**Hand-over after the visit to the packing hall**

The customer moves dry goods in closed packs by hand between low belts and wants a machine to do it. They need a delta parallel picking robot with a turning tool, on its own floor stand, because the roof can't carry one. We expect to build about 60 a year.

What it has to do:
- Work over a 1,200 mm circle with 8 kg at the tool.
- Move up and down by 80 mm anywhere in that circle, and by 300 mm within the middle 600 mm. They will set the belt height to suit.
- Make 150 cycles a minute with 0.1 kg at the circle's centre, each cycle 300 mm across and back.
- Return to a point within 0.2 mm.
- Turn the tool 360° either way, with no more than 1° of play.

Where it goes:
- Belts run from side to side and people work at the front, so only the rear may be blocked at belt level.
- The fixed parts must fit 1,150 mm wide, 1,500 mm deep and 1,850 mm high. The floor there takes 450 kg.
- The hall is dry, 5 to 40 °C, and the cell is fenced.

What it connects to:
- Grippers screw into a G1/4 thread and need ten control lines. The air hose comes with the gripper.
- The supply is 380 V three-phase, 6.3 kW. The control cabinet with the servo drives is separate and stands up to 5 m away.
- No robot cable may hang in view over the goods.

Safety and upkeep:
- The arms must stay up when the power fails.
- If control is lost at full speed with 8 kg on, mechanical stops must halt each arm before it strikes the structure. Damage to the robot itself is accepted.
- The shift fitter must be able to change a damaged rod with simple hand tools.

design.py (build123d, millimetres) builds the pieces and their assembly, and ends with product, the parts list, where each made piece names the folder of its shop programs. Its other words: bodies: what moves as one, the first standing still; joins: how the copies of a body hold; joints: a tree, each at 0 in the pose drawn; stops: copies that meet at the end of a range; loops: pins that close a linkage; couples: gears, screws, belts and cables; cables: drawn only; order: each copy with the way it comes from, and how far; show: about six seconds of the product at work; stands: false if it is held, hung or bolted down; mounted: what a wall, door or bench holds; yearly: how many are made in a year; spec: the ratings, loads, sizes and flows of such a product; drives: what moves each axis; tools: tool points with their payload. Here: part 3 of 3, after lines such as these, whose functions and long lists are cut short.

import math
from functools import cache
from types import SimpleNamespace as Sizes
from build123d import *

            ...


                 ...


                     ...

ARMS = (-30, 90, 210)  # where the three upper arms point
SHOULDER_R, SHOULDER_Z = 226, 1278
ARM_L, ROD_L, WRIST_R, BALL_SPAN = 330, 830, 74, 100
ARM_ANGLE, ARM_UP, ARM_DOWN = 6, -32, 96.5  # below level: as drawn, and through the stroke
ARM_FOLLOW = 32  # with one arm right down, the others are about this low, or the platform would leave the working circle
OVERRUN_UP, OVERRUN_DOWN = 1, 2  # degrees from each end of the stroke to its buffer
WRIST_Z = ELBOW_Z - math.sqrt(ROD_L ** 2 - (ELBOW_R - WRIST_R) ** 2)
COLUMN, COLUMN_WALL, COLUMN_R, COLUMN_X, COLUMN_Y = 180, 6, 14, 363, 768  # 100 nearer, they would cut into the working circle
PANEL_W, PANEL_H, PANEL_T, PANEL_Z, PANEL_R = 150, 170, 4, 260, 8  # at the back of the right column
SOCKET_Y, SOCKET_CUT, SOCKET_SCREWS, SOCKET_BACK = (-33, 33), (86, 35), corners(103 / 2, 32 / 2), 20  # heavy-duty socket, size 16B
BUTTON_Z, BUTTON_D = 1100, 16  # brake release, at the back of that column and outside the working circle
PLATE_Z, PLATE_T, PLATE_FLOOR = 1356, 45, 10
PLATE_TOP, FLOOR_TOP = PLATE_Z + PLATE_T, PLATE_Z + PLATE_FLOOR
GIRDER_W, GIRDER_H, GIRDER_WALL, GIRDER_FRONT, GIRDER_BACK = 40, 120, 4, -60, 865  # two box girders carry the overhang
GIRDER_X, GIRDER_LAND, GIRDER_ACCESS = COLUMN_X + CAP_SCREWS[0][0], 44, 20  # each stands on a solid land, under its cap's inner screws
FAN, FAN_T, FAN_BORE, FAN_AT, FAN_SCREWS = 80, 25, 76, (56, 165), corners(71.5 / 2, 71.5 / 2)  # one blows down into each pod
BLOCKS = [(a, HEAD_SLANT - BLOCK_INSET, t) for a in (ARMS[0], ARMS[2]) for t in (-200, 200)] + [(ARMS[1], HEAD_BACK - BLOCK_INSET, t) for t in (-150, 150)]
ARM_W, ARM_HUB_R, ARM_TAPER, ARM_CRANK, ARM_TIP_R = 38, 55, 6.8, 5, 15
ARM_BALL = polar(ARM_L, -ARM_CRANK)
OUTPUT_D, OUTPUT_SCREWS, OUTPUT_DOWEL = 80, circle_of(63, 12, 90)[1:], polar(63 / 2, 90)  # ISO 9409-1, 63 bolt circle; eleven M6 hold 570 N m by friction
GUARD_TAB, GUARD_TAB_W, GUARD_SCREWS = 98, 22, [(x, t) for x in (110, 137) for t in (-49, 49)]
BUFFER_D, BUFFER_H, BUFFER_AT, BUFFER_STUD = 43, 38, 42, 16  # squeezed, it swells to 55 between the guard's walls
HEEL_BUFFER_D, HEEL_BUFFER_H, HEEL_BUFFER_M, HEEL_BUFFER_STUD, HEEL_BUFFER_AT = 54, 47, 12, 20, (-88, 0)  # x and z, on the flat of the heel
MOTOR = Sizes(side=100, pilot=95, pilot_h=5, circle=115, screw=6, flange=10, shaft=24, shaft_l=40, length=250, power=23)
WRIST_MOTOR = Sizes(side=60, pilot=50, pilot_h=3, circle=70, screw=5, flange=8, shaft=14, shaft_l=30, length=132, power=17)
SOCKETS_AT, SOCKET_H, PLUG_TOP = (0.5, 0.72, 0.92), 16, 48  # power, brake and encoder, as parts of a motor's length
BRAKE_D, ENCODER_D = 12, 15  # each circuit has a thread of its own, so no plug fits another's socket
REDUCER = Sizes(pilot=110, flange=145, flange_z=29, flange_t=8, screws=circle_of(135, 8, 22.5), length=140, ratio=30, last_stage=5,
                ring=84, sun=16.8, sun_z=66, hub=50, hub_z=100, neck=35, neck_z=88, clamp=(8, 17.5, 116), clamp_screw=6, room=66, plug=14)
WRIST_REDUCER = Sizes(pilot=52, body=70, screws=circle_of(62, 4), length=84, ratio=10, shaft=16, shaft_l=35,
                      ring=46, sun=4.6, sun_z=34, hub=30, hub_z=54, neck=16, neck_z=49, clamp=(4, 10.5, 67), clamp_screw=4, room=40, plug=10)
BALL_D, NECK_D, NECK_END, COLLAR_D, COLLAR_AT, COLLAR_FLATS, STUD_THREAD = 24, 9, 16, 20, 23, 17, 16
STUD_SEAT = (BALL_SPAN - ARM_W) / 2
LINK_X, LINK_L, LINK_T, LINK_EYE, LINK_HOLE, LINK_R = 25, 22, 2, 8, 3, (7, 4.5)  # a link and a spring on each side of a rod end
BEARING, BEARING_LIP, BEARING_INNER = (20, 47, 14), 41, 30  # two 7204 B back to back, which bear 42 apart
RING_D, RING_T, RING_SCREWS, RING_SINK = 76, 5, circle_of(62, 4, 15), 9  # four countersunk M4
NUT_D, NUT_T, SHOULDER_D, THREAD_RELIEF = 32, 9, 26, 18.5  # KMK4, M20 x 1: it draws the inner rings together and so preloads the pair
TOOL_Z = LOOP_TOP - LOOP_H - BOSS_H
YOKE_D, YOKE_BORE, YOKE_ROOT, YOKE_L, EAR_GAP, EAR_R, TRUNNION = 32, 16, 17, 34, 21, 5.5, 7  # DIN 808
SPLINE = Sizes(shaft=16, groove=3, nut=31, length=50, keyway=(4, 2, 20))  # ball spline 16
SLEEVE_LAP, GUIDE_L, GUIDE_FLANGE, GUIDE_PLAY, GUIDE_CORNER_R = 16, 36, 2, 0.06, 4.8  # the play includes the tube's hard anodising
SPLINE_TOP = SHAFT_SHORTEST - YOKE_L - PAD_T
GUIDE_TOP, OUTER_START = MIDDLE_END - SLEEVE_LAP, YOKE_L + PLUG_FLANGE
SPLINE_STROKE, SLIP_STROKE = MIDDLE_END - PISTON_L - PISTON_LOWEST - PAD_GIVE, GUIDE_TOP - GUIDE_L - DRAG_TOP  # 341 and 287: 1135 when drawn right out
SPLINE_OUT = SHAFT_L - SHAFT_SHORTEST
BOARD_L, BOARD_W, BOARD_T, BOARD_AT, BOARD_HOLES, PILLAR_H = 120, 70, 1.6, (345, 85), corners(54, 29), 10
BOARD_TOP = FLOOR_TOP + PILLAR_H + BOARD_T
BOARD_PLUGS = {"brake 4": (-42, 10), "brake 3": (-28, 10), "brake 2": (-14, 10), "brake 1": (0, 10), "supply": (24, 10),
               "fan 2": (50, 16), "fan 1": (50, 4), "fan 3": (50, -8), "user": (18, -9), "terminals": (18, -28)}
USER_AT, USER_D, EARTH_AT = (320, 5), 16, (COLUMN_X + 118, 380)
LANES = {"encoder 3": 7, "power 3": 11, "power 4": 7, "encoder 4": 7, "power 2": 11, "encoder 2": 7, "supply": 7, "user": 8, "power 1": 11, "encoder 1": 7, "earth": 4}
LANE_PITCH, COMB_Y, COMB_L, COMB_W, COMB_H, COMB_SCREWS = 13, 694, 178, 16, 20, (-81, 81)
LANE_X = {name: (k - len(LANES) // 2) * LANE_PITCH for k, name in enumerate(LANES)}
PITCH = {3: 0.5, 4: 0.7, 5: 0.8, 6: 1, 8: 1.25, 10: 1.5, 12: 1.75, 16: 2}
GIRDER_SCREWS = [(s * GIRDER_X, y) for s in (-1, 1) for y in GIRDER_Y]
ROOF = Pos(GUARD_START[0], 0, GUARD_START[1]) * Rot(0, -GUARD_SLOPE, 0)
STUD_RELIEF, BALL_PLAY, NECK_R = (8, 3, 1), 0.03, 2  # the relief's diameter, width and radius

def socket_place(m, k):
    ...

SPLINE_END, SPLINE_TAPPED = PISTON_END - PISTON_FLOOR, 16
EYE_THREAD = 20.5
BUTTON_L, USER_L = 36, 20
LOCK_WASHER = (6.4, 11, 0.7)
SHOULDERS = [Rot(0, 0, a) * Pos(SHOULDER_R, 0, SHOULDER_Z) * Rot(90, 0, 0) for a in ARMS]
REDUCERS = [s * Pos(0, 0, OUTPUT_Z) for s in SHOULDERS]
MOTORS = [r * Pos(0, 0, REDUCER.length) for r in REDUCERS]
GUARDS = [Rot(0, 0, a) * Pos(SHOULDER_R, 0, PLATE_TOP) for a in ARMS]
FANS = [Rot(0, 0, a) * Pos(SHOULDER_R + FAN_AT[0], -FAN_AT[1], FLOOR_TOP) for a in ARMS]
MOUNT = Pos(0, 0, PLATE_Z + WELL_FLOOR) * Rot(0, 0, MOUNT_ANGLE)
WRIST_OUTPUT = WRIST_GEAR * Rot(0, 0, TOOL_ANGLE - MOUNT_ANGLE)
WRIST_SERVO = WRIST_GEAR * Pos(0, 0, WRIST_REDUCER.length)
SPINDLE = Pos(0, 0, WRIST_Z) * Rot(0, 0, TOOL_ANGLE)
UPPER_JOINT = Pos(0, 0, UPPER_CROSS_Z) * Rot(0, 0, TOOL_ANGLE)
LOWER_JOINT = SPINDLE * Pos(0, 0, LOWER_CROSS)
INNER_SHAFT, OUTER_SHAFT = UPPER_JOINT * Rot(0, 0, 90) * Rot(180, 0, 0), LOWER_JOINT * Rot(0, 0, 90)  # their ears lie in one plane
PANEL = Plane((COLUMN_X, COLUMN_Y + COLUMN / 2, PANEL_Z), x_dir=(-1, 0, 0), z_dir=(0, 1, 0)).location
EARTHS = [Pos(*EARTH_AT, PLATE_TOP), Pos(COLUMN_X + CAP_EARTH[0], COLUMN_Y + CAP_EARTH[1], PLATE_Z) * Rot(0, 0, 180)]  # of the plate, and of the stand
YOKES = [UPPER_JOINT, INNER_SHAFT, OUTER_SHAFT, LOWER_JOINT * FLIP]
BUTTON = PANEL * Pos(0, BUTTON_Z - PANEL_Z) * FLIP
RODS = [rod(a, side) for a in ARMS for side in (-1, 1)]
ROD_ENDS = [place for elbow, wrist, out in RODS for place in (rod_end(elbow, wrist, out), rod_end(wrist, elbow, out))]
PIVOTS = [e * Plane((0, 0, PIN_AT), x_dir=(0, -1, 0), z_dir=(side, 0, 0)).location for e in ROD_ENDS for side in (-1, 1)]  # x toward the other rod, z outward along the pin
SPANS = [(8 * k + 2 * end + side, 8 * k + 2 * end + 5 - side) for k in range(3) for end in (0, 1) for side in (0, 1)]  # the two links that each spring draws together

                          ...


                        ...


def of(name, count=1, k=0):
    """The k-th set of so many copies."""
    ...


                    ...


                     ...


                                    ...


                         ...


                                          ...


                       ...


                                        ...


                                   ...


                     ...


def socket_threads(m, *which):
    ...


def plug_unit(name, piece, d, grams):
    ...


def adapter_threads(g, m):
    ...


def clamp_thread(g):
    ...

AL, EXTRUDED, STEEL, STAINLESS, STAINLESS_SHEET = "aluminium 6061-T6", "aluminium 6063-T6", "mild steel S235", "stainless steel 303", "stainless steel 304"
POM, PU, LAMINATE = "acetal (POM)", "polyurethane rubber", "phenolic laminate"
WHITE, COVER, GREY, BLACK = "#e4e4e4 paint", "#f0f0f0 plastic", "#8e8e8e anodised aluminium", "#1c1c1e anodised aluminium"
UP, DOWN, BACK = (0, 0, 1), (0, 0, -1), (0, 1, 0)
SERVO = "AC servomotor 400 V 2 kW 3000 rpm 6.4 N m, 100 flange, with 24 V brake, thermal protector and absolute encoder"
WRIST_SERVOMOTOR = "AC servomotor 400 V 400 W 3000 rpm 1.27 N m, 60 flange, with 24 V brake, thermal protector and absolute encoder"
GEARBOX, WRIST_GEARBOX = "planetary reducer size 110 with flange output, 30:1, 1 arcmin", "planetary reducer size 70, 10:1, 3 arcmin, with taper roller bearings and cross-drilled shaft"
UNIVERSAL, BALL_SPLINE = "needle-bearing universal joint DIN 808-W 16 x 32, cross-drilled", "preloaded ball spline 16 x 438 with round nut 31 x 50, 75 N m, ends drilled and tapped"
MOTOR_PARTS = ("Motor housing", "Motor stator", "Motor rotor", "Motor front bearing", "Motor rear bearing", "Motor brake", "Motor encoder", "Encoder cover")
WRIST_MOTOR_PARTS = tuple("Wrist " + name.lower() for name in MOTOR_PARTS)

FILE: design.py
def servo(name, parts, m, grams):
    looks = [("aluminium", "#2a2a2c paint", threads(socket_threads(m, 0, 1))), ("steel", "copper"), ("steel", "steel"), ("steel", "steel"), ("steel", "steel"),
             ("steel", "blackened steel"), ("plastic", "green plastic"), ("plastic", "black plastic", threads(socket_threads(m, 2)))]
    return unit(name, {part: (g, *look) for part, g, look in zip(parts, grams, looks)})


pieces = {
    **made("Foot plate", STEEL, WHITE), **made("Column", STEEL, WHITE), **made("Cable column", STEEL, WHITE), **made("Column cap", STEEL, WHITE), **made("Gusset", STEEL, WHITE),
    **made("Socket panel", STEEL, "zinc steel"), **made("Main plate", AL, "#cfdae4 anodised aluminium"), **made("Hood", "ABS", COVER), **made("Hood block", AL, "aluminium"),
    **made("Pod", "ABS", COVER), **made("Drive bracket", AL, BLACK), **made("Upper arm", AL, BLACK), **made("Slot guard", STEEL, "#6c6c6c paint"), **made("Girder", EXTRUDED, "aluminium"),
    **made("Load bar", STEEL, "zinc steel"),
    **made("Ball stud", "stainless steel 420", "chrome", **threads([thread(True, 10, PITCH[10], (0, 0, STUD_SEAT + STUD_THREAD), (0, 0, STUD_SEAT + STUD_RELIEF[1]))])),
    **made("Rod end", AL, GREY), **made("Cup", POM, "#9a9a9a plastic"),  # a PTFE-filled grade
    **made("Link pin", STAINLESS, "stainless steel"), **made("Link bush", POM, "#9a9a9a plastic"), **made("Link", STAINLESS_SHEET, "stainless steel"),
    **made("Platform", AL, GREY), **made("Bearing cap", AL, GREY), **made("Spindle", STAINLESS, "stainless steel"), **made("Yoke hub", AL, GREY), **made("Loop", AL, GREY),
    **made("Wrist mount", AL, "aluminium"), **made("Piston", POM, "white plastic"), **made("Tube sleeve", AL, BLACK), **made("Tube plug", STAINLESS, "stainless steel"),
    **made("Middle tube", AL, BLACK), **made("Tube guide", LAMINATE, "#1c1c1e plastic"), **made("Drag piston", LAMINATE, "#1c1c1e plastic"),
    **made("Brake board", "FR4", "green plastic"), **made("Cable comb", AL, "aluminium"),
    **servo(SERVO, MOTOR_PARTS, MOTOR, (2200, 3300, 1900, 130, 65, 950, 110, 130)),
    **servo(WRIST_SERVOMOTOR, WRIST_MOTOR_PARTS, WRIST_MOTOR, (430, 620, 340, 25, 12, 210, 35, 30)),
    **unit(GEARBOX, {"Reducer housing": (4400, "steel", "#35508c paint", threads(adapter_threads(REDUCER, MOTOR))), "Reducer output": (1350, "steel", "steel", threads(tapped(6, OUTPUT_SCREWS, 0, 13))),
                     "Reducer planet": (100, "steel", "steel"), "Reducer carrier": (650, "steel", "steel"), "Reducer input": (480, "steel", "steel", threads(clamp_thread(REDUCER))),
                     "Output bearing": (150, "steel", "steel"), "Input bearing": (80, "steel", "steel"), "Output seal": (30, "rubber NBR", "black rubber")}),
    **unit(WRIST_GEARBOX, {"Wrist reducer housing": (1050, "steel", "#35508c paint", threads(adapter_threads(WRIST_REDUCER, WRIST_MOTOR), tapped(5, WRIST_REDUCER.screws, 0, 11))),
                           "Wrist reducer output": (170, "steel", "steel"), "Wrist reducer planet": (30, "steel", "steel"),
                           "Wrist reducer input": (100, "steel", "steel", threads(clamp_thread(WRIST_REDUCER))), "Wrist reducer bearing": (78, "steel", "steel")}),
    **unit(UNIVERSAL, {"Yoke": (90, "steel", "steel"), "Cross": (45, "steel", "steel")}),
    **unit(BALL_SPLINE, {"Spline shaft": (656, "steel", "steel", threads(tapped(6, [(0, 0)], SPLINE_END, SPLINE_END - SPLINE_TAPPED))), "Spline nut": (165, "steel", "steel")}),
    **unit("angular contact ball bearing 7204 B-2RS 20 x 47 x 14, matched for preload", {"Spindle bearing outer": (70, "steel", "steel"), "Spindle bearing inner": (38, "steel", "steel")}),
    **unit("tension spring 1.6 x 13 x 37 with two hooks, 3.9 N/mm, 78 N at 53", {"Spring": (6.6, "stainless spring steel 301", "stainless steel")}),
    **unit("locknut KMK4 M20 x 1 with locking insert", {"Locknut": (30, "steel", "blackened steel", threads([thread(False, BEARING[0], 1, (0, 0, 0), (0, 0, NUT_T))]))}),
    **unit("carbon fibre tube 22 x 19 x 734", {"Forearm tube": (110, "carbon fibre", "#151515 plastic")}),
    **unit("carbon fibre tube 36 x 33 x 343, bore honed", {"Outer tube": (86, "carbon fibre", "#151515 plastic")}),
    **unit("screw plug M14 x 1.5", {"Access plug": (10, "steel", "zinc steel", threads([thread(True, REDUCER.plug, 1.5, (0, 0, 0), (0, 0, -10))]))}),
    **unit("screw plug M10 x 1.5", {"Wrist access plug": (4, "steel", "zinc steel", threads([thread(True, WRIST_REDUCER.plug, 1.5, (0, 0, 0), (0, 0, -8))]))}),
    **plug_unit("keyed power plug M23, 630 V 28 A", "Power plug", MOTOR.power, 95), **plug_unit("keyed power plug M17, 630 V 14 A", "Wrist power plug", WRIST_MOTOR.power, 45),
    **plug_unit("keyed plug M12, 2 poles, 63 V 4 A", "Brake plug", BRAKE_D, 22), **plug_unit("keyed signal plug M15, 12 poles, 63 V 3 A", "Encoder plug", ENCODER_D, 35),
    **unit("heavy-duty socket 16B, 12 poles and earth, 690 V 40 A", {"Power socket": (260, "aluminium", "grey paint")}),
    **unit("heavy-duty socket 16B, 72 poles, 250 V 10 A", {"Signal socket": (240, "aluminium", "grey paint")}),
    **unit("axial profile damper 43 x 38 of co-polyester elastomer with M8 screw, 165 J and 14 kN at 18 mm as an emergency stop", {"Buffer": (55, "TPE", "black rubber", threads([thread(True, 8, PITCH[8], (0, 0, BUFFER_STUD), (0, 0, 1))]))}),
    **unit("axial profile damper 54 x 47 of co-polyester elastomer with M12 screw, 334 J and 23 kN at 22 mm as an emergency stop", {"Heel buffer": (105, "TPE", "black rubber", threads([thread(True, HEEL_BUFFER_M, PITCH[HEEL_BUFFER_M], (0, 0, HEEL_BUFFER_STUD), (0, 0, 1))]))}),
    **unit("cellular polyurethane ring 16 x 32 x 12", {"Shaft buffer": (5, PU, "black rubber")}),
    **unit("cellular polyurethane ring 17 x 28 x 12", {"Piston buffer": (3.2, PU, "black rubber")}),
    **unit("lifting eye bolt DIN 580 M12, 340 kg", {"Eye bolt": (180, "steel", "zinc steel", threads([thread(True, 12, PITCH[12], (0, 0, 0), (0, 0, -EYE_THREAD))]))}),
    **unit("axial fan 80 x 80 x 25, 24 V 6 W, 95 m3/h", {"Fan": (90, "plastic", "black plastic")}),
    **unit("hexagon pillar M4 x 10, male and female", {"Pillar": (3, "brass", "brass", threads([thread(True, 4, PITCH[4], (0, 0, 0), (0, 0, -8))], tapped(4, [(0, 0)], PILLAR_H, PILLAR_H - 8)))}),
    **unit("push button M16 x 1 with guard collar, 24 V 2 A, two contacts normally open", {"Brake release button": (28, "stainless steel", "stainless steel", threads([thread(True, BUTTON_D, 1, (0, 0, 0), (0, 0, 18))]))}),
    **unit("panel socket M12, 12 poles, 30 V 1.5 A, with leads", {"User socket": (22, "brass", "nickel", threads([thread(True, USER_D, 1, (0, 0, 0), (0, 0, 14))]))}),
    **unit("floor anchor M16 with socket head", {"Floor bolt": (85, "stainless steel", "stainless steel")}),
    **unit("toothed lock washer DIN 6797 A 6.4", {"Earth washer": (0.3, "spring steel", "zinc steel")}),
    **unit("large washer ISO 7093 5.3 x 15", {"Pod washer": (1.5, "stainless steel", "stainless steel")}),
    **unit("large washer ISO 7093 6.4 x 18", {"Piston washer": (2.8, "stainless steel", "stainless steel")}),
    **unit("small washer ISO 7092 17 x 28", {"Buffer washer": (7.6, "stainless steel", "stainless steel")}),
    **unit("shim ring DIN 988 37 x 47 x 0.3", {"Bearing shim": (1.5, "steel", "steel")}),
    **unit("parallel key DIN 6885 A 4 x 4 x 20", {"Spline key": (2.4, "steel", "steel")}),
    **unit("ring terminal M6, 2.5 mm2", {"Earth lug": (2, "copper", "tin")}),
    "Motor seal": {"bought": "ORING 80x2", "material": "rubber NBR"}, "Drag ring": {"bought": "ORING 28x3", "material": "rubber NBR"},
    "Floor washer": {"bought": "ISO7089 M16", "finish": "stainless steel"}, "Buffer nut": {"bought": "ISO4032 M8"},
    "Pod screw": {"bought": "ISO7380 M5x12"}, "Piston screw": {"bought": "ISO7380 M6x16"}, "Pin screw": {"bought": "ISO4026 M4x10"},
    "Link clip": {"bought": "DIN6799 5", "finish": "stainless steel"}, "Cap screw": {"bought": "ISO10642 M4x12", "finish": "stainless steel"},
    **{name: {"bought": "ISO4762 " + size} for name, size in {
        "Panel screw": "M5x10", "Socket screw": "M4x10", "Plate screw": "M12x70", "Long plate screw": "M12x80", "Girder screw": "M12x40", "Fan screw": "M4x35", "Hood screw": "M5x60", "Bracket screw": "M8x65", "Clamp screw": "M6x20",
        "Reducer screw": "M5x20", "Motor screw": "M6x20", "Arm screw": "M6x30", "Guard screw": "M6x16", "Loop screw": "M5x16",
        "Mount screw": "M6x20", "Wrist clamp screw": "M4x12", "Wrist reducer screw": "M5x25", "Wrist motor screw": "M5x16", "Board screw": "M4x8", "Earth screw": "M6x12", "Comb screw": "M6x30"}.items()},
    **{name: {"bought": "ISO2338 " + size} for name, size in {"Plate dowel": "10x40", "Bracket dowel": "8x24", "Arm dowel": "6x16", "Loop dowel": "4x10"}.items()},
    **{name: {"bought": "heavy coiled spring pin ISO 8748 " + size, "grams": grams, "material": "spring steel", "finish": "steel"}
       for name, size, grams in (("Hub pin", "6 x 40", 7), ("Yoke pin", "6 x 30", 5.2))},
}
pieces["Upper arm"].update(threads(tapped(10, [ARM_BALL], ARM_W / 2, -ARM_W / 2)))
pieces["Platform"].update(threads([thread(False, 10, PITCH[10], (*turned(a, WRIST_R, ARM_W / 2), 0), (*turned(a, WRIST_R, -ARM_W / 2), 0)) for a in (0, 120, 240)]))

bodies, joints, loops, couples, drives, stops = {"frame": ["Foot plate-1"]}, [], [], [], [], []
joins = [  # both caps are clamped to one flat table for welding; the hood is glued to its blocks while they are screwed to the plate
    *[[column, other, "weld"] for k, column in enumerate(("Column-1", "Cable column-1")) for other in ("Foot plate-1", *each(k, "Column cap", "Gusset"))],  # MAG fillets
    *[[*each(k, "Gusset", "Column cap"), "weld"] for k in range(2)], *[[*each(k, "Plate dowel", "Column cap"), "press"] for k in range(2)],
    *[[block, "Hood-1", "glue"] for block in of("Hood block", 6)],
    ["Outer tube-1", "Tube plug-1", "glue"], ["Outer tube-1", "Tube guide-1", "glue"],  # in a jig that sets the plug's pin hole in line with the sleeve's slot
    ["Middle tube-1", "Tube sleeve-1", "glue"], ["Middle tube-1", "Drag piston-1", "glue"], *[["Spline key-1", other, "glue"] for other in ("Spline nut-1", "Tube sleeve-1")],
    *[[*each(k, "Yoke pin", "Yoke"), "press"] for k in range(3)], *[[pin, "Yoke hub-1", "press"] for pin in of("Hub pin", 2)],
    ["Shaft buffer-1", "Spline shaft-1", "press"], ["Loop dowel-1", "Spindle-1", "press"], ["Wrist reducer input-1", "Wrist motor rotor-1", "clamp"]]


def hinge(name, on, moves, place, axis=UP, **more):
    joints.append({"name": name, "type": "hinge", "on": on, "moves": moves, "at": point(place), "axis": way(place, *axis), **more})


ROD_NAMES = [f"{k + 1}{side}" for k in range(3) for side in "ab"]
for k, shoulder in enumerate(SHOULDERS):
    n = k + 1
    bodies[f"arm {n}"] = [*each(k, "Upper arm", "Reducer output", "Arm dowel"), *of("Reducer planet", 3, k), *of("Arm screw", len(OUTPUT_SCREWS), k), *of("Ball stud", 4, k)[::2]]
    bodies[f"carrier {n}"] = [one("Reducer carrier", k)]
    bodies[f"rotor {n}"] = each(k, "Motor rotor", "Reducer input", "Clamp screw")
    hinge(f"shoulder {n}", "frame", f"arm {n}", shoulder, DOWN, range=[ARM_UP - ARM_ANGLE, ARM_DOWN - ARM_ANGLE],
          after={f"shoulder {other}": ARM_FOLLOW - ARM_ANGLE for other in (1, 2, 3) if other != n})  # the controller keeps the platform in the working circle and off the columns
    hinge(f"carrier {n}", "frame", f"carrier {n}", REDUCERS[k] * Pos(0, 0, REDUCER.sun_z), DOWN)
    hinge(f"rotor {n}", "frame", f"rotor {n}", MOTORS[k], DOWN)
    couples += [{"follows": f"carrier {n}", "drive": f"shoulder {n}", "ratio": REDUCER.last_stage, "between": each(k, "Reducer carrier", "Reducer output"), "unit": True},
                {"follows": f"rotor {n}", "drive": f"carrier {n}", "ratio": REDUCER.ratio / REDUCER.last_stage, "between": each(k, "Reducer input", "Reducer carrier"), "unit": True}]
    drives.append({"joint": f"shoulder {n}", "by": each(k, "Motor stator", "Motor rotor"), "rated": 180, "peak": 540, "speed": 600, "brake": True})
    joins += [[*each(k, "Reducer input", "Motor rotor"), "clamp"], [*each(k, "Arm dowel", "Upper arm"), "press"], *[[d, one("Drive bracket", k), "press"] for d in of("Bracket dowel", 2, k)]]
    stops += [{"joint": f"shoulder {n}", "at": angle - ARM_ANGLE, "between": each(k, "Upper arm", stop)} for angle, stop in ((ARM_UP - OVERRUN_UP, "Buffer"), (ARM_DOWN + OVERRUN_DOWN, "Heel buffer"))]
for k, (elbow, wrist, out) in enumerate(RODS):
    name = f"rod {ROD_NAMES[k]}"
    bodies[name] = [one("Forearm tube", k), *[copy for piece in ("Rod end", "Cup", "Link pin", "Pin screw") for copy in of(piece, 2, k)], *of("Link clip", 4, k)]
    joints.append({"name": f"elbow {ROD_NAMES[k]}", "type": "ball", "on": f"arm {k // 2 + 1}", "moves": name, "at": tuple(elbow), "axis": tuple(out)})
    if name == "rod 2a":
        joints.append({"name": "wrist 2a", "type": "ball", "on": name, "moves": "platform", "at": tuple(wrist), "axis": tuple(out)})
    else:
        loops.append({"type": "ball", "between": [name, "platform"], "at": tuple(wrist)})
    joins += [join for e in (2 * k, 2 * k + 1) for join in ([one("Rod end", e), one("Forearm tube", k), "glue"], [*each(e, "Cup", "Rod end"), "press"], [*each(e, "Cup", "Ball stud"), "snap"])]
for k, (a, b) in enumerate(SPANS):
    name = f"spring link {k + 1}"
    bodies[name] = [*each(a, "Link bush", "Link"), one("Spring", k), *each(b, "Link bush", "Link")]
    hinge(name, f"rod {ROD_NAMES[a // 4]}", name, PIVOTS[a] * Pos(0, 0, LINK_X))
    loops.append({"between": [name, f"rod {ROD_NAMES[b // 4]}"], "at": point(PIVOTS[b], 0, 0, LINK_X), "axis": way(PIVOTS[b], *UP)})
    joins += [join for e in (a, b) for join in ([one("Spring", k), one("Link", e), "linked"], [*each(e, "Link bush", "Link"), "press"])]

bodies.update({
    "platform": ["Platform-1", "Bearing cap-1", "Bearing shim-1", *of("Spindle bearing outer", 2), *of("Cap screw", len(RING_SCREWS)), *of("Ball stud", 12)[1::2]],
    "spindle": ["Spindle-1", "Locknut-1", "Loop-1", "Loop dowel-1", *of("Loop screw", 4), "Yoke hub-1", *of("Hub pin", 2), "Yoke-4", *of("Spindle bearing inner", 2)],
    "wrist rotor": ["Wrist motor rotor-1", "Wrist reducer input-1", "Wrist clamp screw-1"],
    "wrist output": ["Wrist reducer output-1", "Yoke-1", "Yoke pin-1", *of("Wrist reducer planet", 3)],
    "upper cross": ["Cross-1"], "lower cross": ["Cross-2"],
    "inner shaft": ["Spline shaft-1", "Yoke-2", "Yoke pin-2", "Shaft buffer-1", "Piston-1", "Piston washer-1", "Piston screw-1"],
    "middle shaft": ["Middle tube-1", "Tube sleeve-1", "Spline nut-1", "Spline key-1", "Piston buffer-1", "Buffer washer-1", "Drag piston-1", "Drag ring-1"],
    "outer shaft": ["Outer tube-1", "Tube plug-1", "Tube guide-1", "Yoke-3", "Yoke pin-3"]})
hinge("tool", "frame", "wrist output", WRIST_OUTPUT, range=[-360, 360])
hinge("wrist rotor", "frame", "wrist rotor", WRIST_SERVO)
hinge("upper cross", "wrist output", "upper cross", UPPER_JOINT, (1, 0, 0))
hinge("inner shaft", "upper cross", "inner shaft", UPPER_JOINT, BACK)
joints += [{"name": "telescope", "type": "slide", "on": "inner shaft", "moves": "middle shaft", "at": point(OUTER_SHAFT, 0, 0, SPLINE_TOP - SPLINE.length / 2), "axis": DOWN,
            "range": [-SPLINE_OUT, SPLINE_STROKE - SPLINE_OUT]},
           {"name": "slip stage", "type": "slide", "on": "middle shaft", "moves": "outer shaft", "at": point(OUTER_SHAFT, 0, 0, GUIDE_TOP - GUIDE_L / 2), "axis": DOWN,
            "range": [0, SLIP_STROKE], "holds_by": ["Drag ring-1", "Outer tube-1"]}]
stops += [{"joint": "telescope", "at": at - SPLINE_OUT, "between": pair} for at, pair in ((0, ["Spline nut-1", "Shaft buffer-1"]), (SPLINE_STROKE, ["Buffer washer-1", "Piston-1"]))]
stops += [{"joint": "slip stage", "at": at, "between": ["Tube guide-1", stop]} for at, stop in ((0, "Tube sleeve-1"), (SLIP_STROKE, "Drag piston-1"))]
hinge("lower cross", "outer shaft", "lower cross", LOWER_JOINT, BACK)
hinge("spindle", "platform", "spindle", SPINDLE)
loops += [{"between": ["lower cross", "spindle"], "at": point(LOWER_JOINT, ear * (EAR_GAP + YOKE_D) / 4, 0, 0), "axis": way(LOWER_JOINT, 1, 0, 0)} for ear in (-1, 1)]
couples.append({"follows": "wrist rotor", "drive": "tool", "ratio": WRIST_REDUCER.ratio, "between": ["Wrist reducer input-1", "Wrist reducer planet-1"], "unit": True})
drives.append({"joint": "tool", "by": ["Wrist motor stator-1", "Wrist motor rotor-1"], "rated": 12, "peak": 36, "speed": 1800, "brake": True})


def drive_steps(k):
    """One shoulder drive with its arm, built on the bench."""
    back, front, side = way(SHOULDERS[k], 0, 0, 1), way(SHOULDERS[k], 0, 0, -1), way(SHOULDERS[k], 1, 0, 0)
    reducer = [*each(k, "Reducer housing", "Reducer output", "Reducer carrier", "Reducer input", "Input bearing", "Output seal"), *of("Reducer planet", 3, k), *of("Output bearing", 2, k)]
    return [group(f"drive {k + 1}", {"put": [one("Drive bracket", k)]}, put(of("Bracket dowel", 2, k), UP, 30),
                  put(reducer, back, 80), put(of("Reducer screw", 8, k), back, 40),
                  put([one("Motor seal", k)], back, 20), put(each(k, *MOTOR_PARTS), back, 60), put(of("Motor screw", 4, k), back, 30), put([one("Clamp screw", k)], side, 70),
                  put([one("Access plug", k)], side, 20), put([one("Upper arm", k)], front, 30), put([one("Arm dowel", k)], front, 50), put(of("Arm screw", len(OUTPUT_SCREWS), k), front, 50),
                  put([one("Ball stud", 4 * k)], back, 25), put([one("Ball stud", 4 * k + 2)], front, 25)),
            {"put": [f"@drive {k + 1}"], "path": [[0, 0, -250], [0, -1000, 0]]}, put(of("Bracket screw", 4, k), UP, 80), put(each(k, "Power plug", "Brake plug", "Encoder plug"), UP, 80),
            put([one("Fan", k)], UP, 50), put(of("Fan screw", 4, k), UP, 50),
            group(f"buffer {k + 1}", {"put": [one("Slot guard", k)]}, put([one("Buffer", k)], way(GUARDS[k] * ROOF, 0, 0, -1), 25), put([one("Buffer nut", k)], way(GUARDS[k] * ROOF, 0, 0, 1), 25)),
            put([f"@buffer {k + 1}"], UP, 40), put(of("Guard screw", len(GUARD_SCREWS), k), UP, 30)]


def rod_steps(k):
    """A rod is bonded in the jig; two cups are sprung over the balls, and the rod is pushed onto them."""
    steps = [{"put": [one("Forearm tube", k)]}]
    for e in (2 * k, 2 * k + 1):
        end = ROD_ENDS[e]
        steps += [put([one("Rod end", e)], way(end, 0, 0, -1), 40), put([one("Link pin", e)], way(end, 1, 0, 0), 60), put([one("Pin screw", e)], way(end, 0, 1, 0), 15)]
        for p in (2 * e, 2 * e + 1):
            steps += [group(f"link {p + 1}", {"put": [one("Link bush", p)]}, put([one("Link", p)], way(PIVOTS[p], *UP), 10)),
                      put([f"@link {p + 1}"], way(PIVOTS[p], *UP), 20), put([one("Link clip", p)], way(PIVOTS[p], -1, 0, 0), 12)]
    return [group(f"rod {ROD_NAMES[k]}", *steps), put(of("Cup", 2, k), RODS[k][2], 20), put([f"@rod {ROD_NAMES[k]}"], RODS[k][2], 45)]


order = [
    group("stand", {"put": ["Foot plate-1"]}, put(["Column-1", "Cable column-1"], UP, 50), put(of("Column cap", 2), UP, 50), put(of("Gusset", 2), (0, -1, 0), 200)),
    {"put": ["@stand"]}, put(of("Floor washer", 8), UP, 20), put(of("Floor bolt", 8), UP, 70),
    put(of("Plate dowel", 2), UP, 40), group("plate", {"put": ["Main plate-1"]}, put(of("Eye bolt", 3), UP, 30)), put(["@plate"], UP, 60),
    *[step for k in range(2) for step in (group(f"girder {k + 1}", {"put": [one("Girder", k)]}, put([one("Load bar", k)], BACK, 950)), put([f"@girder {k + 1}"], UP, 20))],
    put(of("Plate screw", 6), UP, 100), put(of("Long plate screw", 6), UP, 200), put(of("Girder screw", len(GIRDER_SCREWS)), UP, 150), put(of("Heel buffer", 3), DOWN, 30),
    *[step for k in range(3) for step in drive_steps(k)],
    group("wrist reducer", {"put": ["Wrist reducer housing-1", "Wrist reducer output-1", "Wrist reducer input-1", *of("Wrist reducer planet", 3), *of("Wrist reducer bearing", 2)]},
          put(["Yoke-1", "Cross-1", "Yoke-2"], DOWN, 25), put(["Yoke pin-1"], way(YOKES[0], *BACK), 35)),
    group("wrist drive", {"put": ["Wrist mount-1"]}, put(["@wrist reducer"], UP, 100),
          put(of("Wrist reducer screw", 4), DOWN, 40), put(each(0, *WRIST_MOTOR_PARTS), UP, 40), put(of("Wrist motor screw", 4), UP, 25),
          put(["Wrist clamp screw-1"], way(MOUNT, 1, 0, 0), 45), put(["Wrist access plug-1"], way(MOUNT, 1, 0, 0), 15)),
    put(["@wrist drive"], UP, 120), put(of("Mount screw", 4), UP, 40), put(["Wrist power plug-1", "Brake plug-4", "Encoder plug-4"], way(MOUNT, 0, 1, 0), 20),
    put(of("Pillar", 4), UP, 50), put(["Brake board-1"], UP, 40), put(of("Board screw", 4), UP, 40), put(["User socket-1"], DOWN, 45), put(["Brake release button-1"], BACK, 45),
    *[put(of(name, 2), UP, 60) for name in ("Earth washer", "Earth lug", "Earth screw")], put(["Cable comb-1"], UP, 20), put(of("Comb screw", 2), UP, 40),
    group("sockets", {"put": ["Socket panel-1"]}, put(["Power socket-1", "Signal socket-1"], BACK, 30), put(of("Socket screw", 8), BACK, 15)),
    put(["@sockets"], BACK, 30), put(of("Panel screw", 4), BACK, 15),
    group("outer shaft", {"put": ["Middle tube-1"]}, put(["Tube sleeve-1"], UP, 25), put(["Tube guide-1"], DOWN, 260), put(["Drag piston-1"], DOWN, 25), put(["Drag ring-1"], DOWN, 20),
          put(["Outer tube-1"], DOWN, 260), put(["Tube plug-1"], DOWN, 25), put(["Yoke-3", "Cross-2", "Yoke-4"], DOWN, 25), put(["Yoke pin-3"], way(YOKES[2], *BACK), 35)),
    group("spindle", {"put": ["Spindle-1"]}, put(["Loop dowel-1"], DOWN, 15), put(["Loop-1"], DOWN, 15), put(of("Loop screw", 4), UP, 25)),
    group("platform", {"put": ["Platform-1"]}, *[put([one("Ball stud", 2 * k + 1)], out, 25) for k, (_, _, out) in enumerate(RODS)],
          *[put(each(k, "Spindle bearing outer", "Spindle bearing inner"), UP, 35) for k in (0, 1)], put(["@spindle"], DOWN, 70), put(["Locknut-1"], UP, 40),  # the cap covers the nut's locking screw
          put(["Bearing shim-1"], UP, 40), put(["Bearing cap-1"], UP, 40), put(of("Cap screw", len(RING_SCREWS)), UP, 15), put(["Yoke hub-1"], UP, 30), put(["Hub pin-1"], way(SPINDLE, *BACK), 50)),
    group("telescope", {"put": ["Spline shaft-1", "Spline nut-1"]}, put(["Piston buffer-1"], DOWN, 220), put(["Buffer washer-1"], DOWN, 220), put(["Piston-1"], DOWN, 15), put(["Piston washer-1"], DOWN, 10), put(["Piston screw-1"], DOWN, 20),
          put(["@outer shaft"], DOWN, 340), put(["Spline key-1"], way(OUTER_SHAFT, *BACK), 10), put(["Shaft buffer-1"], UP, 30)),
    put(["@telescope"], DOWN, 30), put(["Yoke pin-2"], way(YOKES[1], *BACK), 35),
    put(["@platform"], DOWN, 25), put(["Hub pin-2"], way(SPINDLE, *BACK), 50),
    *[step for k in range(6) for step in rod_steps(k)],
    *[{"put": [spring], "in_place": "threaded"} for spring in of("Spring", len(SPANS))],  # each hook is threaded through its link, the second with the spring stretched by hand
    *[{"put": [one("Pod", k)], "path": [[0, 0, -200], out]} for k, out in enumerate(([0, -600, 0], [600, 0, 0], [-600, 0, 0]))], put(of("Pod washer", 12), DOWN, 10), put(of("Pod screw", 12), DOWN, 20),
    group("hood", {"put": ["Hood-1"]}, put(of("Hood block", 6), DOWN, 30)), put(["@hood"], UP, 250),
    *[{"put": [one("Hood screw", k)], "path": [[0, 0, -70], [*polar(400, a), 0]]} for k, (a, _, _) in enumerate(BLOCKS)]]


def cable(d, finish, *route):
    """Straights through the route's corners, with a bend of four diameters at each."""
    route = [Vector(*p) for p in route]
    ways = [(b - a).normalized() for a, b in zip(route, route[1:])]
    through = [(route[0], ways[0])]
    for corner, before, after in zip(route[1:], ways, ways[1:]):
        leg = 4 * d * tan(before.get_angle(after) / 2)
        through += [(corner - before * leg, before), (corner + after * leg, after)]
    return {"d": d, "finish": finish, "through": [["frame", list(p), list(w)] for p, w in [*through, (route[-1], ways[-1])]]}


def plug_tip(n, k):
    """Where a lead leaves plug k (power, brake, encoder) of motor n."""
    return point(MOTORS[n - 1] * socket_place(MOTOR, k) if n < 4 else WRIST_SERVO * socket_place(WRIST_MOTOR, k), 0, 0, PLUG_TOP)


def rise(start, level, *plan):
    """Up from a plug to a level, and across the plate at that level."""
    return [start, *[(x, y, level) for x, y in (start[:2], *plan)]]


def down_column(name, socket, pole):
    """Under the comb, down the right column, and into the back of a socket."""
    x, z, y = COLUMN_X + LANE_X[name], PLATE_TOP + LANES[name] / 2, COLUMN_Y + (-8, 22)[socket]
    end = point(PANEL, -pole, SOCKET_Y[socket], PANEL_T - SOCKET_BACK)
    return [(x, COMB_Y - 45, z), (x, y, z), (x, y, PLATE_Z - 400), (end[0], y, PANEL_Z + 300), (end[0], y, end[2]), end]


def lane(name, y): return COLUMN_X + LANE_X[name], y
def on_board(name): return BOARD_AT[0] + BOARD_PLUGS[name][0], BOARD_AT[1] + BOARD_PLUGS[name][1], BOARD_TOP


def off_lug(k, reach): return point(EARTHS[k], 0, 20 + reach, LOCK_WASHER[2] + 3)


def on_girder(d): return PLATE_TOP + GIRDER_H + d / 2
def off_fan(k, x, y): return point(FANS[k], x * (FAN / 2 - 1), y * (FAN / 2 - 16), FAN_T)


def off_wrist(k, d, x, y):
    """Out of a plug of the upright fourth motor, round to y, and down to the girder's top at x."""
    start = plug_tip(4, k)
    return [start, (y, y, start[2]), (x - 40, y, start[2]), (x, y, on_girder(d))]


def to_lane(name, y):
    """Over the right girder at y, and back along its lane."""
    return [(*lane(name, at), on_girder(LANES[name])) for at in (y, 320)]


def to_board(name, d, y, level, *plan):
    """Over the right girder at y, down beside it, and across to the board."""
    x = GIRDER_X + GIRDER_W / 2 + 4 * d + 2
    return [(x, y, on_girder(d)), *[(*p, level) for p in ((x, y), *plan, on_board(name)[:2])], on_board(name)]


BRAKE_LEVEL, USER_LEVEL, POWER_LEVEL, ENCODER_LEVEL, BOARD_LEVEL, FAN_LEVEL = (PLATE_TOP + z for z in (8, 13, 22, 37, 52, 66))
TERMINALS, EARTH_POLE = on_board("terminals"), point(PANEL, -40.5, SOCKET_Y[0], PANEL_T - SOCKET_BACK)
BUTTON_END, BUTTON_POLE = point(BUTTON, 0, 0, BUTTON_L), point(PANEL, 0, SOCKET_Y[1] + 10, PANEL_T - SOCKET_BACK)
ROUND_GIRDER = [(205, -85), (330, -85)]  # the front motor's leads pass ahead of the right girder; the others lie over it
ORANGE, BLUE, DARK = "orange rubber", "blue rubber", "black rubber"
# Supply. The cabinet (380 V three-phase, 6.3 kW) holds the four servo drives with their breakers, a monitored brake output for each, the encoder batteries and
# the two-channel stop circuit: the drives first stop the arms, then the brakes close and the torque is cut (stop category 1). Its leads end at the two sockets.
#   Motors 1 to 3: drives 1 to 3, 400 V, 5.9 A, 18 A peak; cables power 1 to 3 (4 x 2.5 mm2) from the power socket.
#   Motor 4: drive 4, 400 V, 1.4 A, 4.2 A peak; cable power 4 (4 x 0.75 mm2) from the power socket.
#   Encoders 1 to 4: 5 V 0.1 A and 3.6 V backup from each drive; cables encoder 1 to 4 (3 screened pairs) from the signal socket;
#     each also reports its motor's thermal protector.
#   Brakes: 24 V, 0.75 A each (the fourth 0.3 A), each on its own core from its own output; cable supply (four brakes, 24 V and 0 V on two cores each; 8 x 0.5 mm2) to the
#     brake board, whose 33 V clamps let a brake close in 25 ms, and from there cables brake 1 to 4 (2 x 0.75 mm2).
#   Release button: two contacts to two safe inputs of the cabinet, on its own cable (4 x 0.25 mm2); while it is held, the cabinet frees the one axis chosen there.
#   Fans 1 to 3: 24 V 0.25 A each, through the board's 2 A fuse; cables fan 1 to 3 (2 x 0.34 mm2).
#   Ten user lines, 24 V 0.5 A: cable user to the board's terminal block, and from there to the user socket.
#   Earth: 2.5 mm2 from the power socket to the plate, and again to the stand; each motor has its own in its power cable.
cables = [
    cable(11, ORANGE, *rise(plug_tip(1, 0), POWER_LEVEL, *ROUND_GIRDER, (440, 120), (440, 290), lane("power 1", 400), lane("power 1", 470)), *down_column("power 1", 0, 16)),
    cable(11, ORANGE, *rise(plug_tip(2, 0), POWER_LEVEL, lane("power 2", 400), lane("power 2", 470)), *down_column("power 2", 0, 0)),
    cable(11, ORANGE, *rise(plug_tip(3, 0), on_girder(11), (0, 175)), *to_lane("power 3", 175), *down_column("power 3", 0, -32)),
    cable(7, ORANGE, *off_wrist(0, 7, 200, 85), *to_lane("power 4", 85), *down_column("power 4", 0, -16)),
    cable(7, BLUE, *rise(plug_tip(1, 2), ENCODER_LEVEL, (-10, -300), *ROUND_GIRDER, (455, 115), (455, 290), lane("encoder 1", 400), lane("encoder 1", 470)), *down_column("encoder 1", 1, 35)),
    cable(7, BLUE, *rise(plug_tip(2, 2), ENCODER_LEVEL, lane("encoder 2", 400), lane("encoder 2", 470)), *down_column("encoder 2", 1, -7)),
    cable(7, BLUE, *rise(plug_tip(3, 2), on_girder(7)), *to_lane("encoder 3", plug_tip(3, 2)[1]), *down_column("encoder 3", 1, -35)),
    cable(7, BLUE, *off_wrist(2, 7, 205, 72), *to_lane("encoder 4", 72), *down_column("encoder 4", 1, -21)),
    cable(7, DARK, *rise(on_board("supply"), BOARD_LEVEL, lane("supply", 300), lane("supply", 470)), *down_column("supply", 1, 7)),
    cable(8, "grey rubber", *rise(on_board("user"), BOARD_LEVEL, lane("user", 130), lane("user", 470)), *down_column("user", 1, 21)),
    cable(4, "grey rubber", *[(TERMINALS[0], TERMINALS[1] - out, z) for out, z in ((4, BOARD_TOP + 3), (32, BOARD_TOP + 3), (32, USER_LEVEL))], (*USER_AT, USER_LEVEL), (*USER_AT, PLATE_Z + USER_L)),
    cable(4, "green rubber", *down_column("earth", 0, 32)[::-1], (*lane("earth", 435), off_lug(0, 0)[2]), off_lug(0, 11), off_lug(0, 0)),
    cable(4, "green rubber", EARTH_POLE, *[(EARTH_POLE[0], off_lug(1, 18)[1], z) for z in (EARTH_POLE[2], PANEL_Z + 80)], (*off_lug(1, 18)[:2], PANEL_Z + 200), off_lug(1, 18), off_lug(1, 0)),
    *[cable(5, DARK, *rise(plug_tip(n, 1), BRAKE_LEVEL, *plan, on_board(f"brake {n}")[:2]), on_board(f"brake {n}")) for n, plan in ((1, [(10, -290), *ROUND_GIRDER]), (2, []))],
    cable(5, DARK, *rise(plug_tip(3, 1), on_girder(5), (0, 198)), *to_board("brake 3", 5, 198, BOARD_LEVEL)),
    cable(5, DARK, *off_wrist(1, 5, 200, 62), *to_board("brake 4", 5, 52, BOARD_LEVEL)),
    cable(4, DARK, *rise(off_fan(0, -1, 1), USER_LEVEL, *ROUND_GIRDER, (430, 50), (435, on_board("fan 1")[1]), on_board("fan 1")[:2]), on_board("fan 1")),
    cable(4, DARK, *rise(off_fan(1, -1, 1), on_girder(4), (200, 255)), *to_board("fan 2", 4, 255, FAN_LEVEL)),
    cable(4, DARK, *rise(off_fan(2, -1, 1), on_girder(4), (-200, -52)), *to_board("fan 3", 4, -52, FAN_LEVEL)),
    cable(4, DARK, BUTTON_END, *[(COLUMN_X, BUTTON_END[1] - 18, z) for z in (BUTTON_Z, BUTTON_POLE[2])], BUTTON_POLE)]


def reach(x, y, z, tool=0, seconds=0.5):
    move = {"tool": tool}
    for k, a in enumerate(ARMS):
        r, t = turned(-a, x, y)
        out, drop = r + WRIST_R - SHOULDER_R, SHOULDER_Z - WRIST_Z - z
        span = math.hypot(out, drop)
        angle = math.atan2(drop, out) - math.acos((ARM_L ** 2 + span ** 2 + t ** 2 - ROD_L ** 2) / (2 * ARM_L * span))
        move[f"shoulder {k + 1}"] = round(math.degrees(angle) - ARM_ANGLE, 1)
    return {"move": move, "seconds": seconds}


ROBOT_GRAMS, STAND_GRAMS = 168000, 206000
product = {
    "name": "Four-axis delta picking robot on a stand", "yearly": 60, "pieces": pieces, "bodies": bodies, "joins": joins, "joints": joints, "loops": loops, "couples": couples, "drives": drives, "stops": stops,
    "tools": [{"on": "Loop-1", "at": point(SPINDLE, 0, 0, TOOL_Z), "payload_kg": 8}],
    "cables": cables, "order": order,
    "show": [reach(-380, -180, -20, -180, 0.7), reach(-380, -180, -200, -180, 0.4), reach(-380, -180, -20, -180, 0.4),
             reach(400, -120, -20, 180, 0.9), reach(400, -120, -200, 180, 0.4), reach(400, -120, -20, 180, 0.4),
             reach(0, -420, 20, 0, 0.7), reach(0, -420, -180, 0, 0.4), reach(0, 260, -60, 90, 0.8), reach(0, 260, -250, 90, 0.4), reach(0, 0, 0, 0, 0.7)],
    "stands": False, "mounted": ["Foot plate-1", *of("Floor bolt", 8)],
    "spec": {"grams": ROBOT_GRAMS + STAND_GRAMS, "volts": 380, "watts": 6300, "mates": [["Loop-1", "G1/4"]]},
}
